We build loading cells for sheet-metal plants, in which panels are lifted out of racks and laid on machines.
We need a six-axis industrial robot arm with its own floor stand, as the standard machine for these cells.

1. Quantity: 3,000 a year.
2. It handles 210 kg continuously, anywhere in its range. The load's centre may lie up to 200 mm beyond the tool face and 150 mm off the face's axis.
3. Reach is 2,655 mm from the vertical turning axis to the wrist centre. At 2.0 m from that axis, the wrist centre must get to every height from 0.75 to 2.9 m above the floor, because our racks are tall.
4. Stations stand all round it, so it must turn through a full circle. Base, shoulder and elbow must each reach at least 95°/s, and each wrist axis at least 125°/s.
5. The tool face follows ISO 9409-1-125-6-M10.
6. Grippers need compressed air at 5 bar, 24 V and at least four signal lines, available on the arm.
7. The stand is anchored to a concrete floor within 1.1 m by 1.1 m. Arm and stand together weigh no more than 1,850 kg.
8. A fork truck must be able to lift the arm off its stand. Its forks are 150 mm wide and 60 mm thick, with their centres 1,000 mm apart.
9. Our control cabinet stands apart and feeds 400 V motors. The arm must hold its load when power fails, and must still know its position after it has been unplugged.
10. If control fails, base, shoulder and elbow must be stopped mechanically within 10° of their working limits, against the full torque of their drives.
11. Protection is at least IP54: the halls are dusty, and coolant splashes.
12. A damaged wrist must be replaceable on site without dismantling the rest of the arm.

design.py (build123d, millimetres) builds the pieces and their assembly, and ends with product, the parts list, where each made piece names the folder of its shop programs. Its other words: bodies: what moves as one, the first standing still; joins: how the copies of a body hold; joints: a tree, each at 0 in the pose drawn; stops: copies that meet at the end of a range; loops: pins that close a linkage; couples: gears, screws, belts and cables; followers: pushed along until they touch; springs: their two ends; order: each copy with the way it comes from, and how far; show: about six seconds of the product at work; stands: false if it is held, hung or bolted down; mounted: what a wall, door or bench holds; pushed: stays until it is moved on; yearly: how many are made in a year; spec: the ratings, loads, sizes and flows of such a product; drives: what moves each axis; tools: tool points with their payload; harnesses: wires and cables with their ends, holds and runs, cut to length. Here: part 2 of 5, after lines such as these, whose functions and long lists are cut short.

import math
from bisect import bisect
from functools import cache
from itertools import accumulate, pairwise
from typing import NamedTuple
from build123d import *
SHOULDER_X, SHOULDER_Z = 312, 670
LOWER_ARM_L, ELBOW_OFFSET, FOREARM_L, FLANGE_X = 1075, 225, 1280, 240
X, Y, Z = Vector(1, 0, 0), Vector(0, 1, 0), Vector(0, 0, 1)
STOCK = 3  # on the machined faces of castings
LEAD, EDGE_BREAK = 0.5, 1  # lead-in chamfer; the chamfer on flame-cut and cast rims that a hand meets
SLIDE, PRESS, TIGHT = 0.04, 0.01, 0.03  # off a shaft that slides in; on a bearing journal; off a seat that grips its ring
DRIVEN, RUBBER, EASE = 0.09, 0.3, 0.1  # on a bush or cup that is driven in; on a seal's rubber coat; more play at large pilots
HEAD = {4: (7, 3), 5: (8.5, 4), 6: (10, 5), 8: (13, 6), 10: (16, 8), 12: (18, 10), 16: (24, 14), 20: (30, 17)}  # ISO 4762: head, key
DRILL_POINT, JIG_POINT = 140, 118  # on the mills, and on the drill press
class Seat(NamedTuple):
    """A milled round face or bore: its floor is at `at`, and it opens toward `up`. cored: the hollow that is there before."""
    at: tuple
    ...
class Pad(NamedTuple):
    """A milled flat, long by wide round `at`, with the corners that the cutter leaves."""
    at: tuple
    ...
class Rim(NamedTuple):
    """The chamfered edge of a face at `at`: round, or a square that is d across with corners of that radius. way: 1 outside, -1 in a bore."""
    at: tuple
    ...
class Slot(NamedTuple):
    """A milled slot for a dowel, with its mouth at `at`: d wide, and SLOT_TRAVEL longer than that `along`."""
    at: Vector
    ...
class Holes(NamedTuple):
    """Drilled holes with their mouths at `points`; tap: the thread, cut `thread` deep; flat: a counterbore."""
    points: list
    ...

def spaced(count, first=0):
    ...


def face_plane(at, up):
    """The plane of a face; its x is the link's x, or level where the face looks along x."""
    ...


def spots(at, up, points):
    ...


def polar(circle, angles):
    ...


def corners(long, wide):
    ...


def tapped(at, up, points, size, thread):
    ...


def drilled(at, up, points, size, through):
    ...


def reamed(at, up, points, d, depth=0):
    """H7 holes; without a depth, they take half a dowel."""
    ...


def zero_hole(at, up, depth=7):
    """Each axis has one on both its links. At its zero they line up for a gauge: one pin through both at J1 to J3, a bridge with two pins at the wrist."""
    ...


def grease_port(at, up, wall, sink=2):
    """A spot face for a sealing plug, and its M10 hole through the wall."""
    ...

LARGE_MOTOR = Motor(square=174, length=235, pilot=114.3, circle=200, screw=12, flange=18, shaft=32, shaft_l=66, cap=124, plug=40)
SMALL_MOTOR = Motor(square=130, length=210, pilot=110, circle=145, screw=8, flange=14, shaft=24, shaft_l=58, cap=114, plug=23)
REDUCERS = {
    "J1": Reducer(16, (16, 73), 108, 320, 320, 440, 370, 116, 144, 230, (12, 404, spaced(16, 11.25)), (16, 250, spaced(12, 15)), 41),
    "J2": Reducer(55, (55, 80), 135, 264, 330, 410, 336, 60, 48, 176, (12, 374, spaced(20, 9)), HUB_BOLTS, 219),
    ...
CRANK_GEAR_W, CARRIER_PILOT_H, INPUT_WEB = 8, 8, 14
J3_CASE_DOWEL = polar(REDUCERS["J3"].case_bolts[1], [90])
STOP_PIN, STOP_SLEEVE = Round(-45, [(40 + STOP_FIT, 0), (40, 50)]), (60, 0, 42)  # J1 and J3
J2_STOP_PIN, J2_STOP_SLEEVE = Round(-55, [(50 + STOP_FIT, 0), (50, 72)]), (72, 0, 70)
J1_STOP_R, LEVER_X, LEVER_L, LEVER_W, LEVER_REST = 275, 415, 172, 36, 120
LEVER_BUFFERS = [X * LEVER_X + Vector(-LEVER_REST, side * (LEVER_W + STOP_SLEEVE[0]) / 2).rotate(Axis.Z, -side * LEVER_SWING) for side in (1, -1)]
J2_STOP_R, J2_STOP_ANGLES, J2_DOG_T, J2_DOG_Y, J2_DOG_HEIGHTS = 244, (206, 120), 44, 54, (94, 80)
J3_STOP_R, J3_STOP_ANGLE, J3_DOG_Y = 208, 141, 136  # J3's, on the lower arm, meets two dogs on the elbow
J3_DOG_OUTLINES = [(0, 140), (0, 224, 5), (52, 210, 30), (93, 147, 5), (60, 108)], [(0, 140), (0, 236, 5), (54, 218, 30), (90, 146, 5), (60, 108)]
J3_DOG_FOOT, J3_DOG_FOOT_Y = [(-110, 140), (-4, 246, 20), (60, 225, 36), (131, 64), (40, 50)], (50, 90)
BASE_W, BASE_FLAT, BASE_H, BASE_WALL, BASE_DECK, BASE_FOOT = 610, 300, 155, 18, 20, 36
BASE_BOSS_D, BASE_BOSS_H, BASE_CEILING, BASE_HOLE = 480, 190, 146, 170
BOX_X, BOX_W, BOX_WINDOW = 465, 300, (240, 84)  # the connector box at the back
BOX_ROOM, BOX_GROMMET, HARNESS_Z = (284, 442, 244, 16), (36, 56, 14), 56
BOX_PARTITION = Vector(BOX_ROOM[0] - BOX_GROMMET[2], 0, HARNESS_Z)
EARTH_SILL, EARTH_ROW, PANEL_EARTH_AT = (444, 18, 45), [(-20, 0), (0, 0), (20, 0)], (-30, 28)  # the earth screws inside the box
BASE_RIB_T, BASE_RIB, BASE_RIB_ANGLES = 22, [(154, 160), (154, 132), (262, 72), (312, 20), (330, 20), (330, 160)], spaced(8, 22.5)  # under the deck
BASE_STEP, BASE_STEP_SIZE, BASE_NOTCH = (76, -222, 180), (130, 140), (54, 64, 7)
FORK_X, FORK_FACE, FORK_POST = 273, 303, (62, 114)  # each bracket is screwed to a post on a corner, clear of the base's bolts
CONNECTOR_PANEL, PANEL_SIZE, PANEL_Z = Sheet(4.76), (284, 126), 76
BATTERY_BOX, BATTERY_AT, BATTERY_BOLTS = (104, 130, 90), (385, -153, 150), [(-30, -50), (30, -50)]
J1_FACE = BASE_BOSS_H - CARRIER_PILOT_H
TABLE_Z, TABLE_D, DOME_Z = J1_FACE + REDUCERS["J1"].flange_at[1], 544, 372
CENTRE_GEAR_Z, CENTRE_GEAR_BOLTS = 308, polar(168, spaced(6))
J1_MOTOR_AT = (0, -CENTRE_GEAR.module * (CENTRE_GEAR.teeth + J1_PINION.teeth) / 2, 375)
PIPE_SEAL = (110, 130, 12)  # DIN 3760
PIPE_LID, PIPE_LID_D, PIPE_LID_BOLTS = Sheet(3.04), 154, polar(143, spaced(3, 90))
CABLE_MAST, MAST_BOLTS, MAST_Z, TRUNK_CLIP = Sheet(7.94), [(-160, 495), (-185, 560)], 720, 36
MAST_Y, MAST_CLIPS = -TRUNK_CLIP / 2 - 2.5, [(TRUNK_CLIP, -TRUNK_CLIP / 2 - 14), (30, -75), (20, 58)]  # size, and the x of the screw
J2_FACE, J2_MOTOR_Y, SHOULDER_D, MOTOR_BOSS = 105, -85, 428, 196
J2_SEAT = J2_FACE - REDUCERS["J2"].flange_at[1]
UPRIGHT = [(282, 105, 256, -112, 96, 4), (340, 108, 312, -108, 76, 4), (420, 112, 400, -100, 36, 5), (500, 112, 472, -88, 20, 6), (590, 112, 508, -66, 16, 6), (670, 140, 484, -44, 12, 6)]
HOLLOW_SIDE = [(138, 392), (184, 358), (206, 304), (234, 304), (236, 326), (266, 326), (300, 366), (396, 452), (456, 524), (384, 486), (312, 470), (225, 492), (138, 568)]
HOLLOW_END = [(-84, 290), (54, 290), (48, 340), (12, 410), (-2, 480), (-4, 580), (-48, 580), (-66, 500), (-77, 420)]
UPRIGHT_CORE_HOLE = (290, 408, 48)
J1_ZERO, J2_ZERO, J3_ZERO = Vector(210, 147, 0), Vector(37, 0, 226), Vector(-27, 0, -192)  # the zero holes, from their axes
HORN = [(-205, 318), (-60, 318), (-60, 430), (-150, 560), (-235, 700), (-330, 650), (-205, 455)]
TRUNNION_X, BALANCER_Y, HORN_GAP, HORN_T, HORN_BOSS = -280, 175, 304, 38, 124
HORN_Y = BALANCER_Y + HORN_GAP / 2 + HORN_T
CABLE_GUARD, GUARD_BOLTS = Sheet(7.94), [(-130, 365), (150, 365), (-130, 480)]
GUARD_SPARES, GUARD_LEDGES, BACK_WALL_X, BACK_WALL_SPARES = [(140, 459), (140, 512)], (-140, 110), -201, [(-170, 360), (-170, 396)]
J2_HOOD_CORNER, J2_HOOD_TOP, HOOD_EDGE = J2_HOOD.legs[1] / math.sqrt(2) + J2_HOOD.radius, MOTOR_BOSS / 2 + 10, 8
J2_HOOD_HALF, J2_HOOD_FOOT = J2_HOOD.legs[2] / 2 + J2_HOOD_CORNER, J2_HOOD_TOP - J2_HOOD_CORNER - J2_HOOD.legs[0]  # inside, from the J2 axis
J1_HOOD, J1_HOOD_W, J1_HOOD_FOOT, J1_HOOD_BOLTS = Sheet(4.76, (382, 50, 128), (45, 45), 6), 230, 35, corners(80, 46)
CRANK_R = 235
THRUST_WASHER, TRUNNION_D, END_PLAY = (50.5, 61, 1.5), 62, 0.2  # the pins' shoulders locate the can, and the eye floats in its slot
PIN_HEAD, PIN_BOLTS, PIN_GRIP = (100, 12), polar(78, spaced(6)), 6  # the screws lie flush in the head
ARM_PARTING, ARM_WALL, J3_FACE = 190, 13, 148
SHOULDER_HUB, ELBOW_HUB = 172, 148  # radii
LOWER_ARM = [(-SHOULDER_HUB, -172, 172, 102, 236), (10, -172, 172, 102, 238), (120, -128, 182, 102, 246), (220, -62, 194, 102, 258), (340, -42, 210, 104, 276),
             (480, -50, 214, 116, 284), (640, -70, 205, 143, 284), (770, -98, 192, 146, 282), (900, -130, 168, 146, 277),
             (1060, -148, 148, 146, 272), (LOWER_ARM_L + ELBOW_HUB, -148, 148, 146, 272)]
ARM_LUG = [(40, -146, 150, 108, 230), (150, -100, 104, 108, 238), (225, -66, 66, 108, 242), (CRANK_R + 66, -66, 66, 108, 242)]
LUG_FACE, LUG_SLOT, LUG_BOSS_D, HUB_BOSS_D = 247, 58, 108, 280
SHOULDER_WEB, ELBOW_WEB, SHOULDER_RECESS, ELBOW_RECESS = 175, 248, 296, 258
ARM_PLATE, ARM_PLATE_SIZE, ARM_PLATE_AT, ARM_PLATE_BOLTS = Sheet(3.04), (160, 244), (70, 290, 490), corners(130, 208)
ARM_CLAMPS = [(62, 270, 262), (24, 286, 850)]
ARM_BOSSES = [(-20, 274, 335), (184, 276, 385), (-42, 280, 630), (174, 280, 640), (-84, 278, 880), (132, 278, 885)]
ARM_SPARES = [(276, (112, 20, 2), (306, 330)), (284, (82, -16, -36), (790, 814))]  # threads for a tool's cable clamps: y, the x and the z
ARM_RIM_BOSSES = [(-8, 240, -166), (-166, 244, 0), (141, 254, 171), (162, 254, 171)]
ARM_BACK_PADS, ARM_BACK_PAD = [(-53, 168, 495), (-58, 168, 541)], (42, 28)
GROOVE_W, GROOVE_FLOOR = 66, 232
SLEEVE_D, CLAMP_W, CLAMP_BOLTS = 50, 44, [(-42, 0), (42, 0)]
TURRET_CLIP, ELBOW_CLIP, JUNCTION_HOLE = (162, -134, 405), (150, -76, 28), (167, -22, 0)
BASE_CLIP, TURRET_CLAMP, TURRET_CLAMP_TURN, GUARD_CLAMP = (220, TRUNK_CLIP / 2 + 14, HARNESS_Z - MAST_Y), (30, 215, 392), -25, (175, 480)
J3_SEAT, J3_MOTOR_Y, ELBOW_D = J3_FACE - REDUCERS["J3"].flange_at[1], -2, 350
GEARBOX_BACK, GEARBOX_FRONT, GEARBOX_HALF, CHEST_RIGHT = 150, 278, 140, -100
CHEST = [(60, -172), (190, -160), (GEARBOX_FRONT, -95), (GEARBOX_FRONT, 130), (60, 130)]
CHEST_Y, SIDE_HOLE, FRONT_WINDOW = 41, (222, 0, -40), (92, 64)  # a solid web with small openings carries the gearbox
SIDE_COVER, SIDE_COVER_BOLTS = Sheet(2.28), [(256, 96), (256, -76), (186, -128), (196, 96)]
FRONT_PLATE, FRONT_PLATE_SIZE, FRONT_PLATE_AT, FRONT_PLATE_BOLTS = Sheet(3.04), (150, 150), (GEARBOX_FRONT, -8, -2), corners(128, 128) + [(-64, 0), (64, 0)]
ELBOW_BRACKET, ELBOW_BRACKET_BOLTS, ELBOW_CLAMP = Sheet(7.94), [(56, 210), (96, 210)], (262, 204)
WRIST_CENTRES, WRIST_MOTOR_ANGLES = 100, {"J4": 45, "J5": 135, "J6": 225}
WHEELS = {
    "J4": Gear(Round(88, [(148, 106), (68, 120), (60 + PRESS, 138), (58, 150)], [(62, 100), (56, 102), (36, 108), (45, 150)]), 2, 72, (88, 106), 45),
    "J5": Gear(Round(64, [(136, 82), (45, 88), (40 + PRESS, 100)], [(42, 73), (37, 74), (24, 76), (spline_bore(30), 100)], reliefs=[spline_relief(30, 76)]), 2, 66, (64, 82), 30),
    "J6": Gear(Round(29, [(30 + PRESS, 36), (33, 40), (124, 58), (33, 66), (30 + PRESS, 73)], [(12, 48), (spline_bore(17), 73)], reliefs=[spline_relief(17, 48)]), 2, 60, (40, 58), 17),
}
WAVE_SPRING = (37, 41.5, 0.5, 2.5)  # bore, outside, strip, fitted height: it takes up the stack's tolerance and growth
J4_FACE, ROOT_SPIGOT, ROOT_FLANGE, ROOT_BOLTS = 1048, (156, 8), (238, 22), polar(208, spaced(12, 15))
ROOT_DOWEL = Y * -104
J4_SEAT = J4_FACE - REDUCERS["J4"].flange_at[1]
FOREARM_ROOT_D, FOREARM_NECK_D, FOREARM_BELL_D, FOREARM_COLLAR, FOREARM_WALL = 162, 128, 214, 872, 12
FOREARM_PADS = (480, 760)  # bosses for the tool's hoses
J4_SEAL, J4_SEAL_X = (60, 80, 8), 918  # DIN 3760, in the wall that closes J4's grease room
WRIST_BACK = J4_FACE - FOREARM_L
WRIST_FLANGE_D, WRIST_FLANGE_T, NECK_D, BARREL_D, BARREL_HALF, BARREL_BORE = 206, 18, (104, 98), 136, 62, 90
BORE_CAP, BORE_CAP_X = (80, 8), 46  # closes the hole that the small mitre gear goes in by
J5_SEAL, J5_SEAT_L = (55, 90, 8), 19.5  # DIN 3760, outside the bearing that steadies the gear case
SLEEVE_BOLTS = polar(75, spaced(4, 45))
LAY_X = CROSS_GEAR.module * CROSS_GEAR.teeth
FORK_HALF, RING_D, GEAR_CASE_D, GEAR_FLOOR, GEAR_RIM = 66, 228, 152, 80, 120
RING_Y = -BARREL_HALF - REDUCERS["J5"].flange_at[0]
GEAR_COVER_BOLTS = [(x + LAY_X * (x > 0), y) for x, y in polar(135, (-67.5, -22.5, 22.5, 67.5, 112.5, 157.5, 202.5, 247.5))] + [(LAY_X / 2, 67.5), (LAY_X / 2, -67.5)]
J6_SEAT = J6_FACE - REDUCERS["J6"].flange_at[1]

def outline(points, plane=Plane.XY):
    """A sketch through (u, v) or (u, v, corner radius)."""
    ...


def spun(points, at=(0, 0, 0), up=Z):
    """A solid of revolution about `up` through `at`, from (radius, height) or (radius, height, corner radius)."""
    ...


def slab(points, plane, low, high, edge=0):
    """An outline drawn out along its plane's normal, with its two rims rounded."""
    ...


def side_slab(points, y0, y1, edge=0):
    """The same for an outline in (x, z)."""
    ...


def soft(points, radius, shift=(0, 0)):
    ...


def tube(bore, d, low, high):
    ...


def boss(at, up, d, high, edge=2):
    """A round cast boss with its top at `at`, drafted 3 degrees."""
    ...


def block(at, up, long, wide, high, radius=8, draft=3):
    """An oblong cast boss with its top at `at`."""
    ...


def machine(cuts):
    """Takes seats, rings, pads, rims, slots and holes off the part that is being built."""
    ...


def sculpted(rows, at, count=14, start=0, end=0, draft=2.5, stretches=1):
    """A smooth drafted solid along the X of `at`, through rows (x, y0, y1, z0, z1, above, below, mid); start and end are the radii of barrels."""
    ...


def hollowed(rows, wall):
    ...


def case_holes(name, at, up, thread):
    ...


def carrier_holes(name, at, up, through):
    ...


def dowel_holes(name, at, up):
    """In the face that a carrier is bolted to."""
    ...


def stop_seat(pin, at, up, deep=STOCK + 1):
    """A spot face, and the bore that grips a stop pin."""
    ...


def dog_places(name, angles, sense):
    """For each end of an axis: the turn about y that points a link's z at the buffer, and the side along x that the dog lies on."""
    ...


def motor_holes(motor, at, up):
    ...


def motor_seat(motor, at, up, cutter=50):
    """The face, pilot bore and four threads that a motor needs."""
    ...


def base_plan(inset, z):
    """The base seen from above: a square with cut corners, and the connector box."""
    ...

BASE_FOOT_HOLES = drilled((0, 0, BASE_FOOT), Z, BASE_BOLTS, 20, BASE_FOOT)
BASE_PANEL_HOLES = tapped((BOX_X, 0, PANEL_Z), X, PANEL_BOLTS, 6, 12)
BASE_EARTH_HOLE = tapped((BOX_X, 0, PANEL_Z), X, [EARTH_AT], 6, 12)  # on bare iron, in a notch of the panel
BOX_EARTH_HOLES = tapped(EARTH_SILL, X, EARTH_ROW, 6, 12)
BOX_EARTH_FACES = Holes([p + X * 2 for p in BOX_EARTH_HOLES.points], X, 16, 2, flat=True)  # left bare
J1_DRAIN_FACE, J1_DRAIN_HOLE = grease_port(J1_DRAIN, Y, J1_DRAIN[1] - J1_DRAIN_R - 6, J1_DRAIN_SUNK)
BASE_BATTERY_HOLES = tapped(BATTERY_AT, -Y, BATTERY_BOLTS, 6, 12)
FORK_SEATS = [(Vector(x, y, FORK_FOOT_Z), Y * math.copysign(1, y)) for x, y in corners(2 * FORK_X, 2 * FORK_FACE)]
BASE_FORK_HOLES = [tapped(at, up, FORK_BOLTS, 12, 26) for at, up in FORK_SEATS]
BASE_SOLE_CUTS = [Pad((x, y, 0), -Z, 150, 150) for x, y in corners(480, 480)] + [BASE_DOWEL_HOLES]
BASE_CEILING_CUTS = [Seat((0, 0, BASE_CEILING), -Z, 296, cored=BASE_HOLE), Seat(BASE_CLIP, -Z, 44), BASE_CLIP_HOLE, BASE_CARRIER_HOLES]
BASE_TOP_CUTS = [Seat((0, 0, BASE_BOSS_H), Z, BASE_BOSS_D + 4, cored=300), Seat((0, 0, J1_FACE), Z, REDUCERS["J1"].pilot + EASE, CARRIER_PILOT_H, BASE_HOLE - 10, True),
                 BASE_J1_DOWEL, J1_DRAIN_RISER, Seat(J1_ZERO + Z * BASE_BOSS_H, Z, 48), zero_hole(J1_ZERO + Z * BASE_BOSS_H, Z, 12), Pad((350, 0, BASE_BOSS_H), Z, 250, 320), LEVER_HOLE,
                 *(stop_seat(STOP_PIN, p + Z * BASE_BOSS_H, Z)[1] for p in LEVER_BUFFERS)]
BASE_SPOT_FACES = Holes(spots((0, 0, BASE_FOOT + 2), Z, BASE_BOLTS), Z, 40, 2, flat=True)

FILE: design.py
BASE_SIDE_CUTS = [Pad((BOX_X, 0, PANEL_Z), X, 320, 170), BASE_PANEL_HOLES, BASE_EARTH_HOLE, BOX_EARTH_FACES, J1_DRAIN_FACE, Pad(Vector(BATTERY_AT) - Z * 50, -Y, 130, 70), BASE_BATTERY_HOLES,
                  Holes([Vector(BATTERY_AT) - Z * 50], -Y, 16, 38), *(Pad(at, up, 90, 140, STOCK + 2, 32) for at, up in FORK_SEATS), *BASE_FORK_HOLES,
                  Pad((BASE_NOTCH[2] - BASE_W / 2, 0, BASE_NOTCH[1] / 2 - 10), -X, BASE_NOTCH[0], BASE_NOTCH[1] + 20, BASE_NOTCH[2] + 2, 32)]
BASE_CUTS = [*BASE_SOLE_CUTS, *BASE_CEILING_CUTS, *BASE_TOP_CUTS, BASE_SPOT_FACES, BASE_FOOT_HOLES, *BASE_SIDE_CUTS, BOX_EARTH_HOLES, J1_DRAIN_HOLE]
BASE_SIDE_PADS = [((BOX_X + STOCK, 0, PANEL_Z), X, *PANEL_SIZE), (Vector(BATTERY_AT) - Z * 50 - Y * STOCK, -Y, 96, 36)]


@cache
def base_skin():
    r = BASE_BOSS_D / 2
    with BuildPart() as part:
        loft([base_plan(1, 2), base_plan(5, BASE_H)])
        fillet(part.edges().group_by(Axis.Z)[-1], 8)
        loft([outline(soft(corners(w, w), 22), Plane.XY.offset(z)) for w, z in ((BASE_W + 2, 2), (BASE_W, BASE_FOOT + 2))])
        add(spun([(0, BASE_H - 5), (r + 30, BASE_H - 5), (r + 4, BASE_H + 8, 12), (r, BASE_BOSS_H + STOCK, 6), (0, BASE_BOSS_H + STOCK)]))
        add([block((x, y, -STOCK), -Z, 120, 120, 6, 20) for x, y in corners(484, 484)])
        add([block(at, up, long, wide, 20) for at, up, long, wide in BASE_SIDE_PADS])
        # posts for the fork brackets, each with a web that runs between two bolts
        wide, high = FORK_POST
        add([block((x, y, high), Z, wide, wide, high - 2, 8, 1.2) for x, y in corners(2 * FORK_X, 2 * (FORK_FACE + 2) - wide)])
        add([Rot(0, 0, turn) * block((340, 0, high - 4), Z, 70, 26, high - 34) for turn in spaced(4, 45)])
        # the step on the deck, and bosses for the zero hole, the stop lever and its buffers
        top = Z * (BASE_BOSS_H + STOCK)
        add([block(BASE_STEP, Z, *BASE_STEP_SIZE, 30), boss(J1_ZERO + top, Z, 40, 42), block(top + X * (LEVER_X - 30), Z, 120, 60, 42, 24)])
        add(block(top + X * LEVER_BUFFERS[0].X, Z, 84, 2 * LEVER_BUFFERS[0].Y + 84, top.Z - 2, 36, 1.2))
    return part.part


@cache
def base_core():
    pilot = REDUCERS["J1"].pilot / 2 - STOCK
    with BuildPart() as part:
        loft([base_plan(BASE_WALL, -STOCK - 1), base_plan(BASE_WALL + 5, BASE_H - BASE_DECK)])
        fillet(part.edges().group_by(Axis.Z)[-1], 6)
        add(spun([(0, 130), (170, 130), (150, BASE_CEILING - STOCK), (BASE_HOLE / 2 + 2, BASE_CEILING - STOCK), (BASE_HOLE / 2, J1_FACE + STOCK),
                  (pilot - 1, J1_FACE + STOCK), (pilot, 200), (0, 200)]))
        add(boss(Vector(BASE_CLIP) - Z * STOCK, -Z, 24, 72), mode=Mode.SUBTRACT)
        rib = Solid.make_loft([Wire.make_polygon([(x, side * (BASE_RIB_T / 2 + (z - 100) / 40), z) for x, z in BASE_RIB]) for side in (-1, 1)], ruled=True)
        add([Rot(0, 0, turn) * rib for turn in BASE_RIB_ANGLES], mode=Mode.SUBTRACT)
        split(bisect_by=face_plane(BOX_PARTITION, -X))
    return part.part


@cache
def box_core():
    """The room of the connector box, with its window, its sill and the grommet's hole."""
    front, back, wide, floor = BOX_ROOM
    with BuildPart() as part:
        add(slab(soft(corners(back - front, wide), 14, ((front + back) / 2, 0)), Plane.XY, floor, BASE_H - BASE_DECK, 5))
        add(slab(soft(corners(*BOX_WINDOW), 10), face_plane((BOX_X, 0, PANEL_Z), X), -40, 10))
        add(slab(soft(corners(66, 52), 6, (0, -14)), face_plane(EARTH_SILL, X), -22, 2), mode=Mode.SUBTRACT)
        add(face_plane(BOX_PARTITION, X) * tube(0, BOX_GROMMET[1], -40, 20))
    return part.part


def make_base():
    with BuildPart() as part:
        add(base_skin())
        add(base_core(), mode=Mode.SUBTRACT)
        add(box_core(), mode=Mode.SUBTRACT)
        machine(BASE_CUTS)
    return part.part


def on_shoulder(y):
    return Vector(SHOULDER_X, y, SHOULDER_Z)


def on_trunnion(side, out):
    return Vector(TRUNNION_X, BALANCER_Y + side * (HORN_GAP / 2 + out), SHOULDER_Z)


J1_STOP_AT, J2_STOPS = Vector(J1_STOP_R, 0, TABLE_Z), [on_shoulder(J2_SEAT) + (Z * J2_STOP_R).rotate(Axis.Y, angle) for angle in J2_STOP_ANGLES]
TURRET_J1_HOLES = case_holes("J1", (0, 0, TABLE_Z), -Z, 24)
TURRET_J2_HOLES = case_holes("J2", on_shoulder(J2_SEAT), Y, 24)
TURRET_PIN_HOLES = [tapped(on_trunnion(side, HORN_T), Y * side, PIN_BOLTS, 6, 16) for side in (1, -1)]
TURRET_GUARD_HOLES = tapped((0, HORN_Y, 0), Y, [(x, -z) for x, z in GUARD_BOLTS], 8, 14)
TURRET_CLAMP_HOLES = tapped(TURRET_CLAMP, Z, polar(2 * CLAMP_BOLTS[1][0], spaced(2, TURRET_CLAMP_TURN)), 6, 12)
TURRET_CLIP_HOLE = tapped(TURRET_CLIP, Z, [(0, 0)], 6, 12)
TURRET_MAST_HOLES = tapped(Y * MAST_Y, -Y, MAST_BOLTS, 8, 16)
TURRET_LID_HOLES = tapped((0, 0, DOME_Z), Z, PIPE_LID_BOLTS, 5, 9)
TURRET_SPARE_HOLES = tapped((BACK_WALL_X, 0, 0), -X, BACK_WALL_SPARES, 8, 13)
TURRET_TABLE_HOLES = tapped((0, 0, 286), Z, polar(504, (31, 150, 202, 225, 315)), 10, 32)  # to clamp by while it is machined
TURRET_FIXTURE_HOLES = Holes([p + Y * STOCK for p in TURRET_J2_HOLES.points[::2] if p.Z > SHOULDER_Z - 40], Y, 8.5, 84)  # some of the reducer's threads run on through, to clamp by
J1_HOOD_AT = Vector(J1_MOTOR_AT) + (0, -MOTOR_BOSS / 2, -47)
TURRET_J1_HOOD_HOLES = tapped(J1_HOOD_AT, -Y, J1_HOOD_BOLTS, 6, 12)
TURRET_J2_HOOD_HOLES = [tapped(on_shoulder(J2_MOTOR_Y + HOOD_EDGE) + Z * J2_HOOD_TOP, Z, [(-34, 0), (34, 0)], 6, 12),
                        *(tapped(on_shoulder(J2_MOTOR_Y + HOOD_EDGE) + side * J2_HOOD_HALF, side, [(0, J2_HOOD_FOOT + 2 * HOOD_EDGE)], 6, 12) for side in (X, -X))]
TURRET_PLUG_HOLES = tapped((0, 0, DOME_Z), Z, [(-80, 80), (-108, -50)], 10, 24)  # J1's grease inlet and vent; it drains through the base
J2_OUTLET = grease_port(on_shoulder(-80) - Z * 118, -Y, 30)
TURRET_CUTS = [
    TURRET_TABLE_HOLES, TURRET_FIXTURE_HOLES, Seat((0, 0, TABLE_Z), -Z, 456, cored=350), Seat((0, 0, TABLE_Z + 22), -Z, REDUCERS["J1"].body + EASE, 22, 360, True), TURRET_J1_HOLES,
    Seat((0, 0, CENTRE_GEAR_Z + 32), -Z, 200, cored=120), Seat((0, 0, CENTRE_GEAR_Z + 48), -Z, 150, 16, 120, True), Seat((0, 0, CENTRE_GEAR_Z + 49), -Z, 142, 2, 120),
    Seat((0, 0, DOME_Z), Z, 156, 7, 110), Seat((0, 0, DOME_Z - PIPE_SEAL[2]), Z, PIPE_SEAL[1], PIPE_SEAL[2], 116, True),
    *motor_seat(LARGE_MOTOR, J1_MOTOR_AT, Z, 32), Seat(TURRET_CLAMP, Z, 124), TURRET_CLAMP_HOLES, TURRET_CLIP_HOLE,
    *(Seat(p, Z, 44) for p in TURRET_PLUG_HOLES.points), TURRET_PLUG_HOLES, *J2_OUTLET, *TURRET_J2_HOOD_HOLES,
    Seat(on_shoulder(J2_SEAT), Y, SHOULDER_D + 4, cored=320), Seat(on_shoulder(J2_SEAT - 24), Y, REDUCERS["J2"].body + EASE, 24, 326, True), TURRET_J2_HOLES,
    *stop_seat(STOP_PIN, J1_STOP_AT, -Z), *stop_seat(J2_STOP_PIN, J2_STOPS[0], Y, 22), *stop_seat(J2_STOP_PIN, J2_STOPS[1], Y), TURRET_LID_HOLES, TURRET_SPARE_HOLES,
    zero_hole(Z * (TABLE_Z + 3) - J1_ZERO, -Z, 30), Seat(on_shoulder(J2_SEAT) + J2_ZERO, Y, 56), zero_hole(on_shoulder(J2_SEAT) + J2_ZERO, Y, 26),
    *(Seat(p, Y, 44) for p in TURRET_GUARD_HOLES.points), TURRET_GUARD_HOLES, *(Seat(p, -Y, 44) for p in TURRET_MAST_HOLES.points), TURRET_MAST_HOLES,
    *(cut for side in (1, -1) for cut in (Seat(on_trunnion(side, HORN_T), Y * side, HORN_BOSS + 6, cored=40), Seat(on_trunnion(side, -1), Y * side, TRUNNION_D, HORN_T + 1, TRUNNION_D - 8, True))),
    *TURRET_PIN_HOLES, *motor_seat(LARGE_MOTOR, on_shoulder(J2_MOTOR_Y), -Y, 32), TURRET_J1_HOOD_HOLES,
]


UPWARD = Plane((0, 0, 0), x_dir=Z, z_dir=Y)


@cache
def turret_skin():
    table, ring, inner_horn = TABLE_D / 2, SHOULDER_D / 2, BALANCER_Y - HORN_GAP / 2 - HORN_T
    with BuildPart() as part:
        # table and gear dome
        add(spun([(0, TABLE_Z - STOCK), (224, TABLE_Z - STOCK), (228, TABLE_Z + 3), (table, TABLE_Z + 3, 4), (table, 280, 10), (224, 290, 20), (204, 322, 30), (176, 338, 20),
                  (160, DOME_Z - 2, 20), (81, DOME_Z - 2), (76, DOME_Z + STOCK), (0, DOME_Z + STOCK)]))
        add(slab(soft(corners(MOTOR_BOSS, MOTOR_BOSS), 30, J1_MOTOR_AT), Plane.XY, 272, J1_MOTOR_AT[2] + STOCK, 3))
        add([*(boss(p + Z * STOCK, Z, 30, 12) for p in TURRET_PLUG_HOLES.points), boss(TURRET_CLIP, Z, 24, 120), boss(J1_STOP_AT - Z * STOCK, -Z, 80, 108, 4)])
        # upright, shoulder drum with ears for its zero hole and front buffer, and motor boss
        add(sculpted([(*row, row[5], (row[3] + row[4]) / 2) for row in UPRIGHT], UPWARD, 8, draft=0))
        add(spun([(0, -68), (140, -68, 60), (ring - 22, -50, 24), (ring - 18, -14, 6), (ring, -10, 6), (ring, J2_SEAT + STOCK), (0, J2_SEAT + STOCK)], on_shoulder(0), Y))
        add(boss(on_shoulder(J2_SEAT + STOCK) + J2_ZERO - Z * 6, Y, 36, 26))
        ear = [(-84, 184), (96, 184), (30, J2_STOP_R + 42, 38), (-30, J2_STOP_R + 42, 38)]
        add(Pos(on_shoulder(0)) * Rot(0, J2_STOP_ANGLES[1], 0) * side_slab(ear, J2_SEAT + J2_STOP_PIN.start - 7, J2_SEAT + 2, 4))
        add(side_slab(soft(corners(2 * J2_HOOD_HALF, MOTOR_BOSS - 4), 36, (SHOULDER_X, SHOULDER_Z)), J2_MOTOR_Y - STOCK, -60, 2))
        add(side_slab(soft(corners(92, 20), 4, (SHOULDER_X, SHOULDER_Z + MOTOR_BOSS / 2)), J2_MOTOR_Y, -60))
        add(block(J2_OUTLET[0].points[0] + Z * 12, -Y, 32, 56, 14, 14))  # the seat of the grease outlet
        # shelf, side wall with the guard's ledges, back wall with its rib, and the two horns that carry the balancer
        add(slab([(150, 300), (258, 278, 20), (HORN_Y - 5, 322, 8), (HORN_Y - 5, 348), (256, 302, 20), (150, 324)], Plane.YZ, -190, 180, 4))
        add(side_slab(soft([(-100, 320), (186, 320), (186, 392), (-100, 420)], 14), HORN_Y - 22, HORN_Y - 3, 4))
        add(side_slab(soft(HORN, 24), HORN_Y - HORN_T + 5, HORN_Y - 2, 8))
        add([block((x, HORN_Y + STOCK, 335), Y, 96, 12, 16, 4) for x in GUARD_LEDGES])
        add(side_slab([(-236, 276), (-108, 276), (-108, 450, 24), *soft(HORN[3:-1], 24), (-236, 480, 80)], inner_horn + 2, inner_horn + HORN_T - 5, 8))
        add(slab([(inner_horn + 12, 282), (258, 282), (HORN_Y - 12, 324), (HORN_Y - 12, 500), (280, 410, 60), (70, 410, 60), (inner_horn + 12, 500)], Plane.YZ, BACK_WALL_X, BACK_WALL_X + 20, 5))
        add(side_slab([(BACK_WALL_X + 8, 276), (BACK_WALL_X + 8, 358), (BACK_WALL_X - 40, 276)], 90, 104, 3))
        add([spun([(0, STOCK), (HORN_BOSS / 2, STOCK, 3), (HORN_BOSS / 2, HORN_T + STOCK, 5), (0, HORN_T + STOCK)], on_trunnion(side, 0), Y * side) for side in (1, -1)])
        add([boss(p + Y * STOCK, Y, 28, 12) for p in TURRET_GUARD_HOLES.points])
        add([boss(p - Y * STOCK, -Y, 30, 14) for p in TURRET_MAST_HOLES.points])
        add(Pos(TURRET_CLAMP) * Rot(0, 0, TURRET_CLAMP_TURN) * block(Z * STOCK, Z, 104, 20, 96))
        add([face_plane(on_trunnion(side, 0), Y * side) * tube(0, TRUNNION_D - 2 * STOCK, -1, 50) for side in (1, -1)], mode=Mode.SUBTRACT)
    return part.part


@cache
def turret_cores():
    """The gear rooms of J1 and J2, and the hollow of the upright, each with its prints."""
    bore = REDUCERS["J1"].body / 2
    with BuildPart() as j1_room:
        add(spun([(0, 210), (bore - STOCK, 210), (bore - STOCK, TABLE_Z + 18), (bore + 2, TABLE_Z + 21), (bore + 2, 304, 8), (152, 316, 8), (146, 352, 10), (96, 352, 4),
                  (92, CENTRE_GEAR_Z + 32 - STOCK), (60, CENTRE_GEAR_Z + 32 - STOCK), (60, 410), (0, 410)]))
        add(spun([(0, 296), (64, 296, 12), (64, 352, 8), (54, 358), (54, 410), (0, 410)], (*J1_MOTOR_AT[:2], 0)))
        add([boss(p - Z * 32, -Z, 26, 14) for p in motor_holes(LARGE_MOTOR, J1_MOTOR_AT, Z).points[:2]], mode=Mode.SUBTRACT)  # they keep the motor's threads blind
    bore = REDUCERS["J2"].body / 2
    j2_room = spun([(0, -330), (54, -330), (54, -52, 4), (138, -50, 40), (bore + 4, -36, 8), (bore + 4, J2_SEAT - 23), (bore - STOCK, J2_SEAT - 20), (bore - STOCK, 60), (0, 60)], on_shoulder(0), Y)
    x, z, d = UPRIGHT_CORE_HOLE
    with BuildPart() as hollow:
        add(side_slab(soft(HOLLOW_SIDE, 9), -100, 70))
        add(slab(HOLLOW_END, Plane.YZ, 100, 500), mode=Mode.INTERSECT)
        add(boss(J2_STOPS[0] + Y * (J2_STOP_PIN.start - 7), -Y, 92, 70, 8), mode=Mode.SUBTRACT)
        add(face_plane((x, 0, z), Y) * tube(0, d, -330, 100))
    return j1_room.part, j2_room, hollow.part


def cored(skin, cores):
    with BuildPart() as part:
        add(skin)
        for core in cores:
            add(core, mode=Mode.SUBTRACT)
    return part.part


@cache
def turret_casting():
    return cored(turret_skin(), turret_cores())


def make_turret():
    with BuildPart() as part:
        add(turret_casting())
        machine(TURRET_CUTS)
    return part.part


ARM_ROWS = [(*row, 5, 6, ARM_PARTING) for row in LOWER_ARM]
ARM_HUBS = [(0, J2_FACE, SHOULDER_WEB, SHOULDER_RECESS), (LOWER_ARM_L, J3_FACE, ELBOW_WEB, ELBOW_RECESS)]
ARM_CORE_HOLES = [(75, 400), (40, 790)]  # in the inner side
ARM_HUB_HOLES = [carrier_holes("J2", (0, web, z), Y, web - face + STOCK) for z, face, web, _ in ARM_HUBS]
ARM_PLUG_HOLES = [tapped((0, web + 11, z), Y, [(0, -66)], 10, 26) for z, _, web, _ in ARM_HUBS]
ARM_BACK_HOLES = [tapped(at, -X, [(0, 0)], 4, 7)._replace(point=JIG_POINT) for at in ARM_BACK_PADS]
ARM_PIN_HOLES = tapped((-CRANK_R, LUG_FACE, 0), Y, PIN_BOLTS, 6, 16)
ARM_PLATE_HOLES = tapped(ARM_PLATE_AT, Y, ARM_PLATE_BOLTS, 6, 12)
ARM_CLAMP_HOLES = [tapped(at, Y, CLAMP_BOLTS, 6, 12) for at in ARM_CLAMPS]
ARM_DOWEL_HOLES = [dowel_holes(name, (0, face, z), -Y) for name, (z, face, _, _) in zip(("J2", "J3"), ARM_HUBS)]
ARM_SPARE_HOLES = [tapped((0, y, 0), Y, [(x, -z) for x in xs for z in zs], 6, 22) for y, xs, zs in ARM_SPARES]
ARM_ZEROS = [zero + (0, face - 6, z) for zero, (z, face, _, _) in zip((J2_ZERO, J3_ZERO), ARM_HUBS)]
J3_STOP_AT = Vector(0, J3_FACE - 3, LOWER_ARM_L) + (Z * J3_STOP_R).rotate(Axis.Y, J3_STOP_ANGLE)
J2_DOGS = dog_places("J2", J2_STOP_ANGLES, -1)
ARM_CUTS = [
    *(cut for z, face, _, _ in ARM_HUBS for cut in (Seat((0, face - CARRIER_PILOT_H, z), -Y, 300, cored=250), Seat((0, face, z), -Y, REDUCERS["J2"].pilot + EASE, CARRIER_PILOT_H, 180, True))),
    *(Holes([p + Y * 2 for p in holes.points], Y, 21, 2, flat=True) for holes in ARM_HUB_HOLES), *ARM_HUB_HOLES,
    *(Holes([holes.points[0] + Y * STOCK], Y, 21, STOCK, flat=True) for holes in ARM_PLUG_HOLES), *ARM_PLUG_HOLES,
    Seat((-CRANK_R, LUG_FACE, 0), Y, 124, cored=40), Seat((-CRANK_R, 106, 0), Y, 50, LUG_FACE - 106, 42, True), ARM_PIN_HOLES,
    Pad(ARM_PLATE_AT, Y, 200, 280), ARM_PLATE_HOLES, *(Pad(at, Y, 130, 56, cutter=32) for at in ARM_CLAMPS), *ARM_CLAMP_HOLES,
    *(tapped(at, Y, [(0, 0)], 10, 14) for at in ARM_BOSSES), *(tapped(at, Y, [(0, 0)], 6, 10) for at in ARM_RIM_BOSSES), *ARM_SPARE_HOLES,
    *ARM_DOWEL_HOLES, *(zero_hole(at, -Y, 10) for at in ARM_ZEROS), *stop_seat(STOP_PIN, J3_STOP_AT, -Y),
    *(Rim((0, face - CARRIER_PILOT_H, z), -Y, HUB_BOSS_D) for z, face, _, _ in ARM_HUBS), Rim((-CRANK_R, LUG_FACE, 0), Y, LUG_BOSS_D),
]


def cable_groove(grow=0):
    """The trough in the arm's outer side that the harness lies in."""
    rows = [(292, 64, 268), (380, 70, GROOVE_FLOOR), (600, 68, GROOVE_FLOOR), (700, 54, 250), (818, 30, 286)]
    with BuildPart() as part:
        for z, x, floor in rows:
            half = GROOVE_W / 2 + grow
            add(outline([(x - half + 3, floor - grow, 18), (x + half - 3, floor - grow, 18), (x + half + 3, floor + 90), (x - half - 3, floor + 90)], Plane.XY.offset(z)).face())
        loft(ruled=True)
    return part.part


def j2_dog(turn, side, y, up, high):
    return turn * block((side * ((J2_STOP_SLEEVE[0] + J2_DOG_T) / 2 + 1), y, J2_STOP_R - 14), up, J2_DOG_T, 88, high, 6, 1.2)


def hub_recess(k):
    """The recess round a hub's screws, with the boss of its grease plug."""
    z, _, web, recess = ARM_HUBS[k]
    with BuildPart() as part:
        add(spun([(0, web + 10), (92, web + 10, 4), (98, web + 2, 3), (recess / 2, web + 2, 2), (recess / 2 + 4, 292), (0, 292)], (0, 0, z), Y))
        add(boss(ARM_PLUG_HOLES[k].points[0] + Y * STOCK, Y, 34, 8, 1.5), mode=Mode.SUBTRACT)
    return part.part


def hub_pocket(z, face, web, recess):
    return spun([(0, 80), (130, 80), (129, face - STOCK), (102, face - STOCK), (99, web - 10, 14), (0, web - 10)], (0, 0, z), Y)


@cache
def lower_arm_skin():
    with BuildPart() as part:
        add(sculpted(ARM_ROWS, UPWARD, 49, SHOULDER_HUB, ELBOW_HUB, stretches=4))
        add(sculpted([(*row, 6, 6, ARM_PARTING) for row in ARM_LUG], Plane((0, 0, 0), x_dir=-X, z_dir=Y), 20, end=66))
        add([j2_dog(*place, J2_DOG_Y, -Y, high) for place, high in zip(J2_DOGS, J2_DOG_HEIGHTS)])
        add([boss((-CRANK_R, LUG_FACE + STOCK, 0), Y, LUG_BOSS_D, 40), boss(J3_STOP_AT - Y * STOCK, -Y, 68, ARM_PARTING + STOCK - J3_STOP_AT.Y), *(boss(at, -Y, 24, 12) for at in ARM_ZEROS)])
        add([boss((0, face - CARRIER_PILOT_H - STOCK, z), -Y, HUB_BOSS_D, 44) for z, face, _, _ in ARM_HUBS])
        add(block(Vector(ARM_PLATE_AT) + Y * STOCK, Y, ARM_PLATE_SIZE[0] + 6, ARM_PLATE_SIZE[1] + 6, 30, 14))
        add([block(Vector(at) + Y * STOCK, Y, 112, CLAMP_W, 24) for at in ARM_CLAMPS])
        add([boss(at, Y, 30, 44, 3) for at in ARM_BOSSES])
        add([boss(at, Y, 18, at[1] - ARM_PARTING) for at in ARM_RIM_BOSSES])
        add([block(at, -X.rotate(Axis.Z, 3), *ARM_BACK_PAD, 10, 4, 6) for at in ARM_BACK_PADS])
        for y, xs, zs in ARM_SPARES:
            add(block(((xs[0] + xs[-1]) / 2, y, sum(zs) / 2), Y, xs[0] - xs[-1] + 22, zs[1] - zs[0] + 20, 12))
        add(cable_groove(), mode=Mode.SUBTRACT)
        add([hub_pocket(*ARM_HUBS[0]), hub_recess(1)], mode=Mode.SUBTRACT)
    return part.part


@cache
def lower_arm_cores():
    """The hollow with its openings, the slot for the balancer's eye, and the pocket in the elbow hub."""
    with BuildPart() as room:
        add(sculpted(hollowed([*ARM_ROWS[2:9], (1000, -142, 155, 146, 274, *ARM_ROWS[0][5:])], ARM_WALL), UPWARD, 18))
        add([face_plane((0, 0, z), Y) * tube(0, recess + 2 * ARM_WALL, 80, 300) for z, _, _, recess in ARM_HUBS], mode=Mode.SUBTRACT)
        add([cable_groove(ARM_WALL), boss(J3_STOP_AT + Y * (10 - STOP_PIN.start), Y, 72, 54), j2_dog(*J2_DOGS[1], 170, Y, 66)], mode=Mode.SUBTRACT)
        add([slab(soft(corners(124, 36), 16, (8, 204)), Plane.XY, 110, 190), hub_recess(0), *(boss((x, 85, z), -Y, 70, 100) for x, z in ARM_CORE_HOLES)])
    with BuildPart() as slot:
        add(side_slab([(-330, -125), (-150, -125), (-178, -40), (-178, 40), (-160, 125), (-330, 125)], BALANCER_Y - LUG_SLOT / 2, BALANCER_Y + LUG_SLOT / 2, 4))
        add([face_plane((-CRANK_R, 0, 0), Y) * tube(0, 44, 88, 266), side_slab(soft([(-200, -44), (-144, -60), (-144, 60), (-200, 44)], 10), 130, 162, 6)])
    return room.part, slot.part, hub_pocket(*ARM_HUBS[1])


def make_lower_arm():
    with BuildPart() as part:
        add(lower_arm_skin())
        for core in lower_arm_cores():
            add(core, mode=Mode.SUBTRACT)
        machine(ARM_CUTS + ARM_BACK_HOLES)
    return part.part


def on_forearm(x):
    return Vector(x, 0, ELBOW_OFFSET)


WRIST_MOTOR_SPOTS = dict(zip(WRIST_MOTOR_ANGLES, spots(on_forearm(GEARBOX_BACK), X, polar(2 * WRIST_CENTRES, WRIST_MOTOR_ANGLES.values()))))
ELBOW_J3_HOLES, ELBOW_J3_DOWEL = case_holes("J3", (0, J3_SEAT, 0), Y, 28), reamed((0, J3_SEAT, 0), Y, J3_CASE_DOWEL, 10)
ELBOW_ROOT_HOLES = tapped(on_forearm(GEARBOX_FRONT), X, ROOT_BOLTS, 12, 23)
ELBOW_COVER_HOLES = tapped((0, J3_SEAT, 0), Y, [(x, -z) for x, z in SIDE_COVER_BOLTS], 6, 12)
ELBOW_PLATE_HOLES = tapped(FRONT_PLATE_AT, X, FRONT_PLATE_BOLTS, 6, 12)
ELBOW_BRACKET_HOLES = tapped((GEARBOX_BACK, 0, 0), -X, [(-y, z) for y, z in ELBOW_BRACKET_BOLTS], 8, 14)
ELBOW_CLIP_HOLE = tapped(ELBOW_CLIP, -X, [(0, 0)], 6, 12)
ELBOW_PLUG_HOLE = tapped((215, 0, ELBOW_OFFSET + GEARBOX_HALF + 2), Z, [(0, 0)], 10, 20)
J3_OUTLET, GEARBOX_OUTLET = grease_port((0, 10, -110), -Y, 17), grease_port((215, 2 - GEARBOX_HALF, ELBOW_OFFSET), -Y, 11)
ELBOW_DOWEL_HOLE = reamed(on_forearm(GEARBOX_FRONT) + ROOT_DOWEL, X, [(0, 0)], 10)
J3_DOGS = dog_places("J3", [J3_STOP_ANGLE] * 2, 1)
ELBOW_ZERO = zero_hole(J3_ZERO + Y * J3_SEAT, Y, 26)

ELBOW_FIXTURE_HOLE = Holes([(J3_DOGS[1][0] * Pos(78, J3_DOG_Y, 180)).position], Y, 9, 88)  # to clamp by while it is machined
REAR_SEAT = GEARBOX_BACK + WHEELS["J6"].blank.start - WAVE_SPRING[3]
ELBOW_CUTS = [
    Pad((170, J3_SEAT, -42), Y, 270, 302), Seat((0, J3_SEAT, 0), Y, ELBOW_D + 4, cored=270), Seat((0, J3_SEAT - 22, 0), Y, REDUCERS["J3"].body + EASE, 22, 274, True), ELBOW_J3_HOLES, ELBOW_J3_DOWEL, ELBOW_COVER_HOLES,
    *motor_seat(LARGE_MOTOR, (0, J3_MOTOR_Y, 0), -Y, 32), *J3_OUTLET, *GEARBOX_OUTLET,
    Pad((GEARBOX_FRONT, 0, 135), X, 320, 490, cutter=80), Seat(on_forearm(GEARBOX_FRONT - 20), X, ROOT_SPIGOT[0], 20, 146, True), ELBOW_ROOT_HOLES, ELBOW_PLATE_HOLES,
    Seat(on_forearm(GEARBOX_BACK + 36), X, 76), Seat(on_forearm(GEARBOX_BACK + 20), X, 34, 16), Seat(on_forearm(REAR_SEAT), X, 42, GEARBOX_BACK + 36 - REAR_SEAT, 34, True),
    ELBOW_DOWEL_HOLE, Seat(J3_ZERO + Y * J3_SEAT, Y, 56), ELBOW_ZERO, ELBOW_FIXTURE_HOLE,
    *(cut for at in WRIST_MOTOR_SPOTS.values() for cut in motor_seat(SMALL_MOTOR, at, -X, 32)),
    Pad((GEARBOX_BACK, 90, 211), -X, 130, 40, cutter=32), ELBOW_BRACKET_HOLES, Seat(ELBOW_CLIP, -X, 44), ELBOW_CLIP_HOLE, Seat(ELBOW_PLUG_HOLE.points[0], Z, 44), ELBOW_PLUG_HOLE,
]


def gearbox(half, radius):
    return [(-half, ELBOW_OFFSET - half, radius), (half, ELBOW_OFFSET - half, half - 2), (half, ELBOW_OFFSET + half, radius), (-half, ELBOW_OFFSET + half, radius)]


def j3_dog(turn, side, points, y0, y1):
    return turn * side_slab([(side * (STOP_SLEEVE[0] / 2 + u), *rest) for u, *rest in points], y0, y1, 3)


@cache
def elbow_skin():
    ring = ELBOW_D / 2
    with BuildPart() as part:
        add(spun([(0, 8), (130, 8, 30), (ring - 16, 24, 20), (ring, 50, 10), (ring, J3_SEAT + STOCK), (0, J3_SEAT + STOCK)], up=Y))
        add(side_slab(soft(corners(174, 174), 16), J3_MOTOR_Y - STOCK, 20, 7))
        add(slab(gearbox(GEARBOX_HALF, 26), Plane.YZ, GEARBOX_BACK - STOCK, GEARBOX_FRONT + STOCK, 5))
        add(side_slab(soft(CHEST, 16, (2, 0)), CHEST_Y, J3_SEAT + 2, 4))
        add(side_slab(soft([(160, -135), (200, -146), (GEARBOX_FRONT + 1, -88), (GEARBOX_FRONT + 1, 120), (160, 120)], 14), CHEST_RIGHT, 50, 8))
        add([boss(ELBOW_PLUG_HOLE.points[0] + Z * STOCK, Z, 30, 10), boss(Vector(ELBOW_CLIP) - X * STOCK, -X, 24, 18), boss(J3_ZERO + (0, J3_SEAT + STOCK, 8), Y, 38, 26)])
        add([j3_dog(*place, points, CHEST_Y + 19, J3_DOG_Y) for place, points in zip(J3_DOGS, J3_DOG_OUTLINES)])
        add(j3_dog(*J3_DOGS[1], J3_DOG_FOOT, *J3_DOG_FOOT_Y))
        add(face_plane((0, J3_SEAT + STOCK, 0), Y) * tube(0, ELBOW_D + 8, 0, 60), mode=Mode.SUBTRACT)
    return part.part


@cache
def elbow_cores():
    """The reducer room, the gear room, and the junction room behind the two covers, each with its prints."""
    bore = REDUCERS["J3"].body / 2
    j3_room = spun([(0, -40), (54, -40), (54, 27, 3), (131, 27, 12), (bore + 3, 37, 6), (bore + 3, J3_SEAT - 21), (bore - STOCK, J3_SEAT - 18), (bore - STOCK, 190), (0, 190)], up=Y)
    with BuildPart() as gear_room:
        add(slab(gearbox(GEARBOX_HALF - 13, 44), Plane.YZ, GEARBOX_BACK + 24, GEARBOX_FRONT - 18, 6))
        add(boss(on_forearm(GEARBOX_BACK + 36 + STOCK), X, 62, 20), mode=Mode.SUBTRACT)
        add(face_plane(on_forearm(GEARBOX_FRONT), X) * tube(0, ROOT_SPIGOT[0] - 2 * STOCK, -30, 40))
        add([face_plane(at, X) * tube(0, SMALL_MOTOR.pilot - 2 * STOCK, -30, 34) for at in WRIST_MOTOR_SPOTS.values()])
    with BuildPart() as junction:
        add(side_slab(soft([(180, -112), (198, -118), (258, -74), (258, 74), (178, 74)], 12), CHEST_RIGHT + 18, CHEST_Y + 9, 8))
        add(face_plane(SIDE_HOLE, Y) * tube(0, 40, 0, 120))
        add(slab(soft(corners(*FRONT_WINDOW), 24), face_plane(FRONT_PLATE_AT, X), -50, 40))
        add(spun([(0, -30), (26, -30), (26, -9), (20, -3, 4), (20, 9, 4), (26, 15), (0, 15)], JUNCTION_HOLE, X))
    return j3_room, gear_room.part, junction.part


@cache
def elbow_casting():
    return cored(elbow_skin(), elbow_cores())


def make_elbow_housing():
    with BuildPart() as part:
        add(elbow_casting())
        machine(ELBOW_CUTS)
    return part.part


FOREARM_PAD_Z = 84
FOREARM_ROOT_HOLES = drilled((GEARBOX_FRONT, 0, 0), -X, ROOT_BOLTS, 12, ROOT_FLANGE[1] + 2)
FOREARM_J4_HOLES = case_holes("J4", (J4_SEAT, 0, 0), X, 18)
FOREARM_PAD_HOLES = tapped((0, 0, FOREARM_PAD_Z), Z, [(x, 0) for x in FOREARM_PADS], 6, 12)
FOREARM_BACK = GEARBOX_FRONT - ROOT_SPIGOT[1]
J4_PORTS = [grease_port(X * 942 + up * 100, up, 22) for up in (Z, -Z)]  # outlet and inlet
FOREARM_ZERO = zero_hole((J4_SEAT - 12, 0, FOREARM_BELL_D / 2), Z)
FOREARM_CUTS = [
    Seat((FOREARM_BACK, 0, 0), -X, 170, cored=70), Seat((FOREARM_BACK + 18, 0, 0), -X, 95 - TIGHT, 18, 84, True), FOREARM_ROOT_HOLES,
    Seat((J4_SEAT, 0, 0), X, FOREARM_BELL_D + 6, cored=160), Seat((J4_SEAT - 20, 0, 0), X, REDUCERS["J4"].body + EASE, 20, 166, True), FOREARM_J4_HOLES,
    *(Seat(p, Z, 44) for p in FOREARM_PAD_HOLES.points), FOREARM_PAD_HOLES, *J4_PORTS[0], *J4_PORTS[1], FOREARM_ZERO,
    Seat(X * (J4_SEAL_X - J4_SEAL[2]), X, J4_SEAL[1], J4_SEAL[2], 66, True), reamed(X * GEARBOX_FRONT + ROOT_DOWEL, -X, [(0, 0)], 10),
    Rim(X * GEARBOX_FRONT, -X, ROOT_FLANGE[0]), Rim(X * J4_SEAT, X, FOREARM_BELL_D),
]
FOREARM_SEAT_D = 182  # inside this, the front of the root flange stays as cast


@cache
def forearm_skin():
    root, neck, bell, flange, front = FOREARM_ROOT_D / 2, FOREARM_NECK_D / 2, FOREARM_BELL_D / 2, ROOT_FLANGE[0] / 2, GEARBOX_FRONT + ROOT_FLANGE[1]
    spigot = ROOT_SPIGOT[0] / 2 + STOCK
    with BuildPart() as part:
        add(spun([(0, FOREARM_BACK - 4), (spigot, FOREARM_BACK - 2), (spigot, GEARBOX_FRONT - 3.5), (flange, GEARBOX_FRONT - 2), (flange, front + 1.5, 4), (root + 2, front + 3.5, 6),
                  (root, front + 40, 100), (neck, FOREARM_COLLAR - 6, 8), (neck + 7, FOREARM_COLLAR, 6), (neck + 7, FOREARM_COLLAR + 18, 5), (neck + 2, FOREARM_COLLAR + 24, 5), (bell - 10, 945, 20), (bell - 8, 962, 3), (bell, 964, 3),
                  (bell, J4_SEAT + 2), (80, J4_SEAT + 3.5), (0, J4_SEAT + 6)], up=X))
        add([boss(p + Z * STOCK, Z, 32, 28) for p in FOREARM_PAD_HOLES.points])
        add([block(J4_PORTS[0][0].points[0] + X * 6, Z, 40, 40, 24), boss(J4_PORTS[1][0].points[0], -Z, 28, 20)])
    return part.part


@cache
def forearm_core():
    bore = REDUCERS["J4"].body / 2
    return spun([(0, 208), (42, 210), (42, 304, 4), (FOREARM_ROOT_D / 2 - FOREARM_WALL, 322, 12), (FOREARM_NECK_D / 2 - FOREARM_WALL, J4_SEAL_X - 14, 5),
                 (34, J4_SEAL_X - 14), (34, J4_SEAL_X), (66, J4_SEAL_X, 5), (80, 938, 10), (bore + 2, 952, 6), (bore + 2, J4_SEAT - 19), (bore - STOCK, J4_SEAT - 16), (bore - STOCK, 1060), (0, 1064)], up=X)


def make_forearm():
    front, r = GEARBOX_FRONT + ROOT_FLANGE[1], (ROOT_SPIGOT[0] - SLIDE - EASE) / 2
    with BuildPart() as part:
        add(forearm_skin())
        add(forearm_core(), mode=Mode.SUBTRACT)
        machine(FOREARM_CUTS)
        # the spigot, and the face under the screw heads
        add(spun([(r - LEAD, FOREARM_BACK), (130, FOREARM_BACK), (130, GEARBOX_FRONT), (r, GEARBOX_FRONT), (r, FOREARM_BACK + LEAD)], up=X), mode=Mode.SUBTRACT)
        add(Plane.YZ * tube(FOREARM_SEAT_D, 260, front, front + 6), mode=Mode.SUBTRACT)
    return part.part


WRIST_J4_HOLES = carrier_holes("J4", (WRIST_BACK, 0, 0), -X, WRIST_FLANGE_T + 2)
WRIST_J5_HOLES = tapped((0, -BARREL_HALF, 0), -Y, polar(*REDUCERS["J5"].carrier_bolts[1:]), 10, 18)
WRIST_J4_DOWEL, J5_DOWELS = dowel_holes("J4", X * WRIST_BACK, -X), dowel_holes("J5", -Y * BARREL_HALF, Y)
WRIST_J5_SLOTS = [Slot(p, -Y, Vector(p.X, 0, p.Z).normalized(), J5_DOWELS.d + SLIDE, J5_DOWELS.depth) for p in J5_DOWELS.points]
BARREL_PORTS = [grease_port(up * (BARREL_D / 2 - 3), up, 9, 3) for up in (Z, -Z)]  # sunk, so that the tilting housing passes over the plugs
WRIST_PAD = (WRIST_BACK + 6, -96, 0)  # a flat on the rim, for a tool's hose clamp
WRIST_SEAT_D = 109  # inside this, the front of the flange stays as cast
WRIST_CUTS = [
    Seat((WRIST_BACK - 6, 0, 0), -X, WRIST_FLANGE_D + 6, cored=130), Seat((WRIST_BACK, 0, 0), -X, REDUCERS["J4"].pilot + EASE, 6, 50, True),
    Seat((WRIST_BACK + 36, 0, 0), -X, 64, 36, 55), Seat((WRIST_BACK + 15, 0, 0), -X, 68, 15, 64, True), WRIST_J4_HOLES,
    *(Seat((0, side * BARREL_HALF, 0), Y * side, BARREL_D + 6, cored=76) for side in (1, -1)),
    Seat((0, BARREL_HALF - J5_SEAT_L, 0), Y, BARREL_BORE - TIGHT, J5_SEAT_L, 82, True), Seat((0, 30 - BARREL_HALF, 0), -Y, BARREL_BORE, 30, 82, True), WRIST_J5_HOLES, WRIST_J4_DOWEL, *WRIST_J5_SLOTS,
    *BARREL_PORTS[0], *BARREL_PORTS[1], Pad(WRIST_PAD, -Y, 60, 110, 8, 32), tapped(WRIST_PAD, -Y, [(0, -26), (0, 26)], 8, 12),
    zero_hole((WRIST_BACK + 8, 0, WRIST_FLANGE_D / 2), Z), zero_hole((0, BARREL_HALF - 10, BARREL_D / 2), Z),
    Seat(X * 34, X, BORE_CAP[0], BARREL_D / 2 - 32, fit=True), Seat(X * -84, X, 62, 36, 55, True, lead=False),
]


@cache
def wrist_skin():
    flange, front, r = WRIST_FLANGE_D / 2, WRIST_BACK + WRIST_FLANGE_T, BARREL_D / 2
    with BuildPart() as part:
        add(spun([(0, WRIST_BACK - 11), (flange, WRIST_BACK - 8), (flange, front + 1), (NECK_D[0] / 2, front + 3.5, 4), (NECK_D[1] / 2, -140, 200), (NECK_D[1] / 2, -20), (0, -20)], up=X))
        add(spun([(0, -BARREL_HALF - 5), (r, -BARREL_HALF - 2), (r, BARREL_HALF + 2), (0, BARREL_HALF + 5)], up=Y))
        fillet([e for e in part.edges(Select.NEW) if e.geom_type == GeomType.BSPLINE], 5)
        split(bisect_by=face_plane(Vector(WRIST_PAD) - Y * STOCK, Y))
    return part.part


@cache
def wrist_core():
    r = BARREL_BORE / 2 - STOCK
    with BuildPart() as part:
        add(spun([(0, -292), (70, -289), (70, WRIST_BACK - STOCK), (28, WRIST_BACK - STOCK), (28, -212), (39, -196, 10), (37, -90, 8), (28, -78), (28, -50), (38, -50), (44, -38), (44, -20), (0, -20)], up=X))
        add(spun([(0, -102), (r, -100), (r, -38), (56, -24, 10), (56, 26, 10), (r, 38), (r, 100), (0, 102)], up=Y))
    return part.part


def make_wrist_body():
    front = WRIST_BACK + WRIST_FLANGE_T
    with BuildPart() as part:
        add(wrist_skin())
        add(wrist_core(), mode=Mode.SUBTRACT)
        machine(WRIST_CUTS)
        add(Plane.YZ * tube(WRIST_SEAT_D, 260, front, front + 6), mode=Mode.SUBTRACT)
    return part.part


TILT_J5_HOLES = case_holes("J5", (0, RING_Y, 0), -Y, 20)
TILT_J6_HOLES = case_holes("J6", (J6_SEAT, 0, 0), X, 18)
TILT_SLEEVE_HOLES = [tapped((x, GEAR_FLOOR, 0), Y, SLEEVE_BOLTS, 6, 8) for x in (0, LAY_X)]
TILT_COVER_HOLES = tapped((0, GEAR_RIM, 0), Y, GEAR_COVER_BOLTS, 6, 13)
J6_FILLER = grease_port((128, -92, 0), -Y, 40)
J6_PASSAGES = Holes([Vector(125, GEAR_FLOOR + 20, z) for z in (-47, 47)], Y, 10, 58)  # the grease goes on to the cross gears, and out by their cover's plug
TILT_ZERO = zero_hole((0, GEAR_FLOOR + 4, GEAR_CASE_D / 2), Z)
TILT_CUTS = [
    Seat((0, RING_Y, 0), -Y, RING_D + 6, cored=160), Seat((0, -58, 0), -Y, REDUCERS["J5"].body + EASE, -58 - RING_Y, 140, True), TILT_J5_HOLES, *J6_FILLER,
    Pad((LAY_X / 2, GEAR_RIM, 0), Y, 280, 170, cutter=80), *(Seat((x, GEAR_FLOOR, 0), Y, 96, cored=50) for x in (0, LAY_X)),
    *(Seat((x, GEAR_FLOOR - 20, 0), Y, 62, 20, 56, True) for x in (0, LAY_X)), *TILT_SLEEVE_HOLES, TILT_COVER_HOLES,
    Seat((J6_SEAT, 0, 0), X, 196, 8, 126), Seat((J6_SEAT - 24, 0, 0), X, REDUCERS["J6"].body + EASE, 24, 130, True), TILT_J6_HOLES,
    J6_PASSAGES, TILT_ZERO, zero_hole((J6_SEAT - 12, -REDUCERS["J6"].flange / 2, 0), -Y),
]


def stadium(d, low, high, edge=0):
    """The oval round the two cross gears, standing on z."""
    with BuildPart() as part:
        with BuildSketch(Plane((LAY_X / 2, 0, low))):
            SlotCenterToCenter(LAY_X, d)
        extrude(amount=high - low)
        if edge:
            fillet(part.edges().group_by(Axis.Z)[0], edge)
    return part.part


@cache
def tilt_skin():
    left = face_plane((0, 0, 0), Y)
    with BuildPart() as part:
        add(spun([(0, RING_Y - STOCK), (RING_D / 2, RING_Y - STOCK), (RING_D / 2, -FORK_HALF, 6), (0, -FORK_HALF)], up=Y))
        add(spun([(0, 100), (42, 100), (95, 140, 12), (95, J6_SEAT + STOCK), (0, J6_SEAT + STOCK)], up=X))
        add(side_slab([(71, -7, 4), (112, -62, 20), (150, -62), (150, 62), (112, 62, 20), (71, 7, 4)], -94, 76, 3))
        add(left * stadium(GEAR_CASE_D, FORK_HALF, GEAR_RIM + STOCK, 8))
        add(left * stadium(118, GEAR_FLOOR + STOCK, 140, 4), mode=Mode.SUBTRACT)
        add(left * tube(0, REDUCERS["J5"].body - 2 * STOCK, -120, -61), mode=Mode.SUBTRACT)
        add(left * tube(0, 57, 50, 100), mode=Mode.SUBTRACT)
    return part.part


@cache
def tilt_core():
    """The room of the lay shaft, its mitre gears and the J6 reducer, with its prints."""
    with BuildPart() as part:
        add(spun([(0, -32), (29, -32, 8), (29, 100), (0, 100)], (LAY_X, 0, 0), Y))
        add(side_slab(soft([(92, -18), (116, -48), (133, -48), (133, 48), (116, 48), (92, 18)], 8), -52, 54, 6))
        add(spun([(0, 112), (31, 112), (36, 143.5, 3), (65, 144.5, 3), (68, 228), (0, 228)], up=X))
    return part.part


@cache
def tilt_casting():
    return cored(tilt_skin(), [tilt_core()])


def make_tilting_housing():
    with BuildPart() as part:
        add(tilt_casting())
        machine(TILT_CUTS)
    return part.part


def sunk(at, points, size, sink, through, d=0):
    """Counterbored screw holes in a face that looks up."""
    return [Holes(spots(at, Z, points), Z, d or HEAD[size][0] + 2, sink, flat=True), drilled(Vector(at) - Z * sink, Z, points, size, through - sink)]
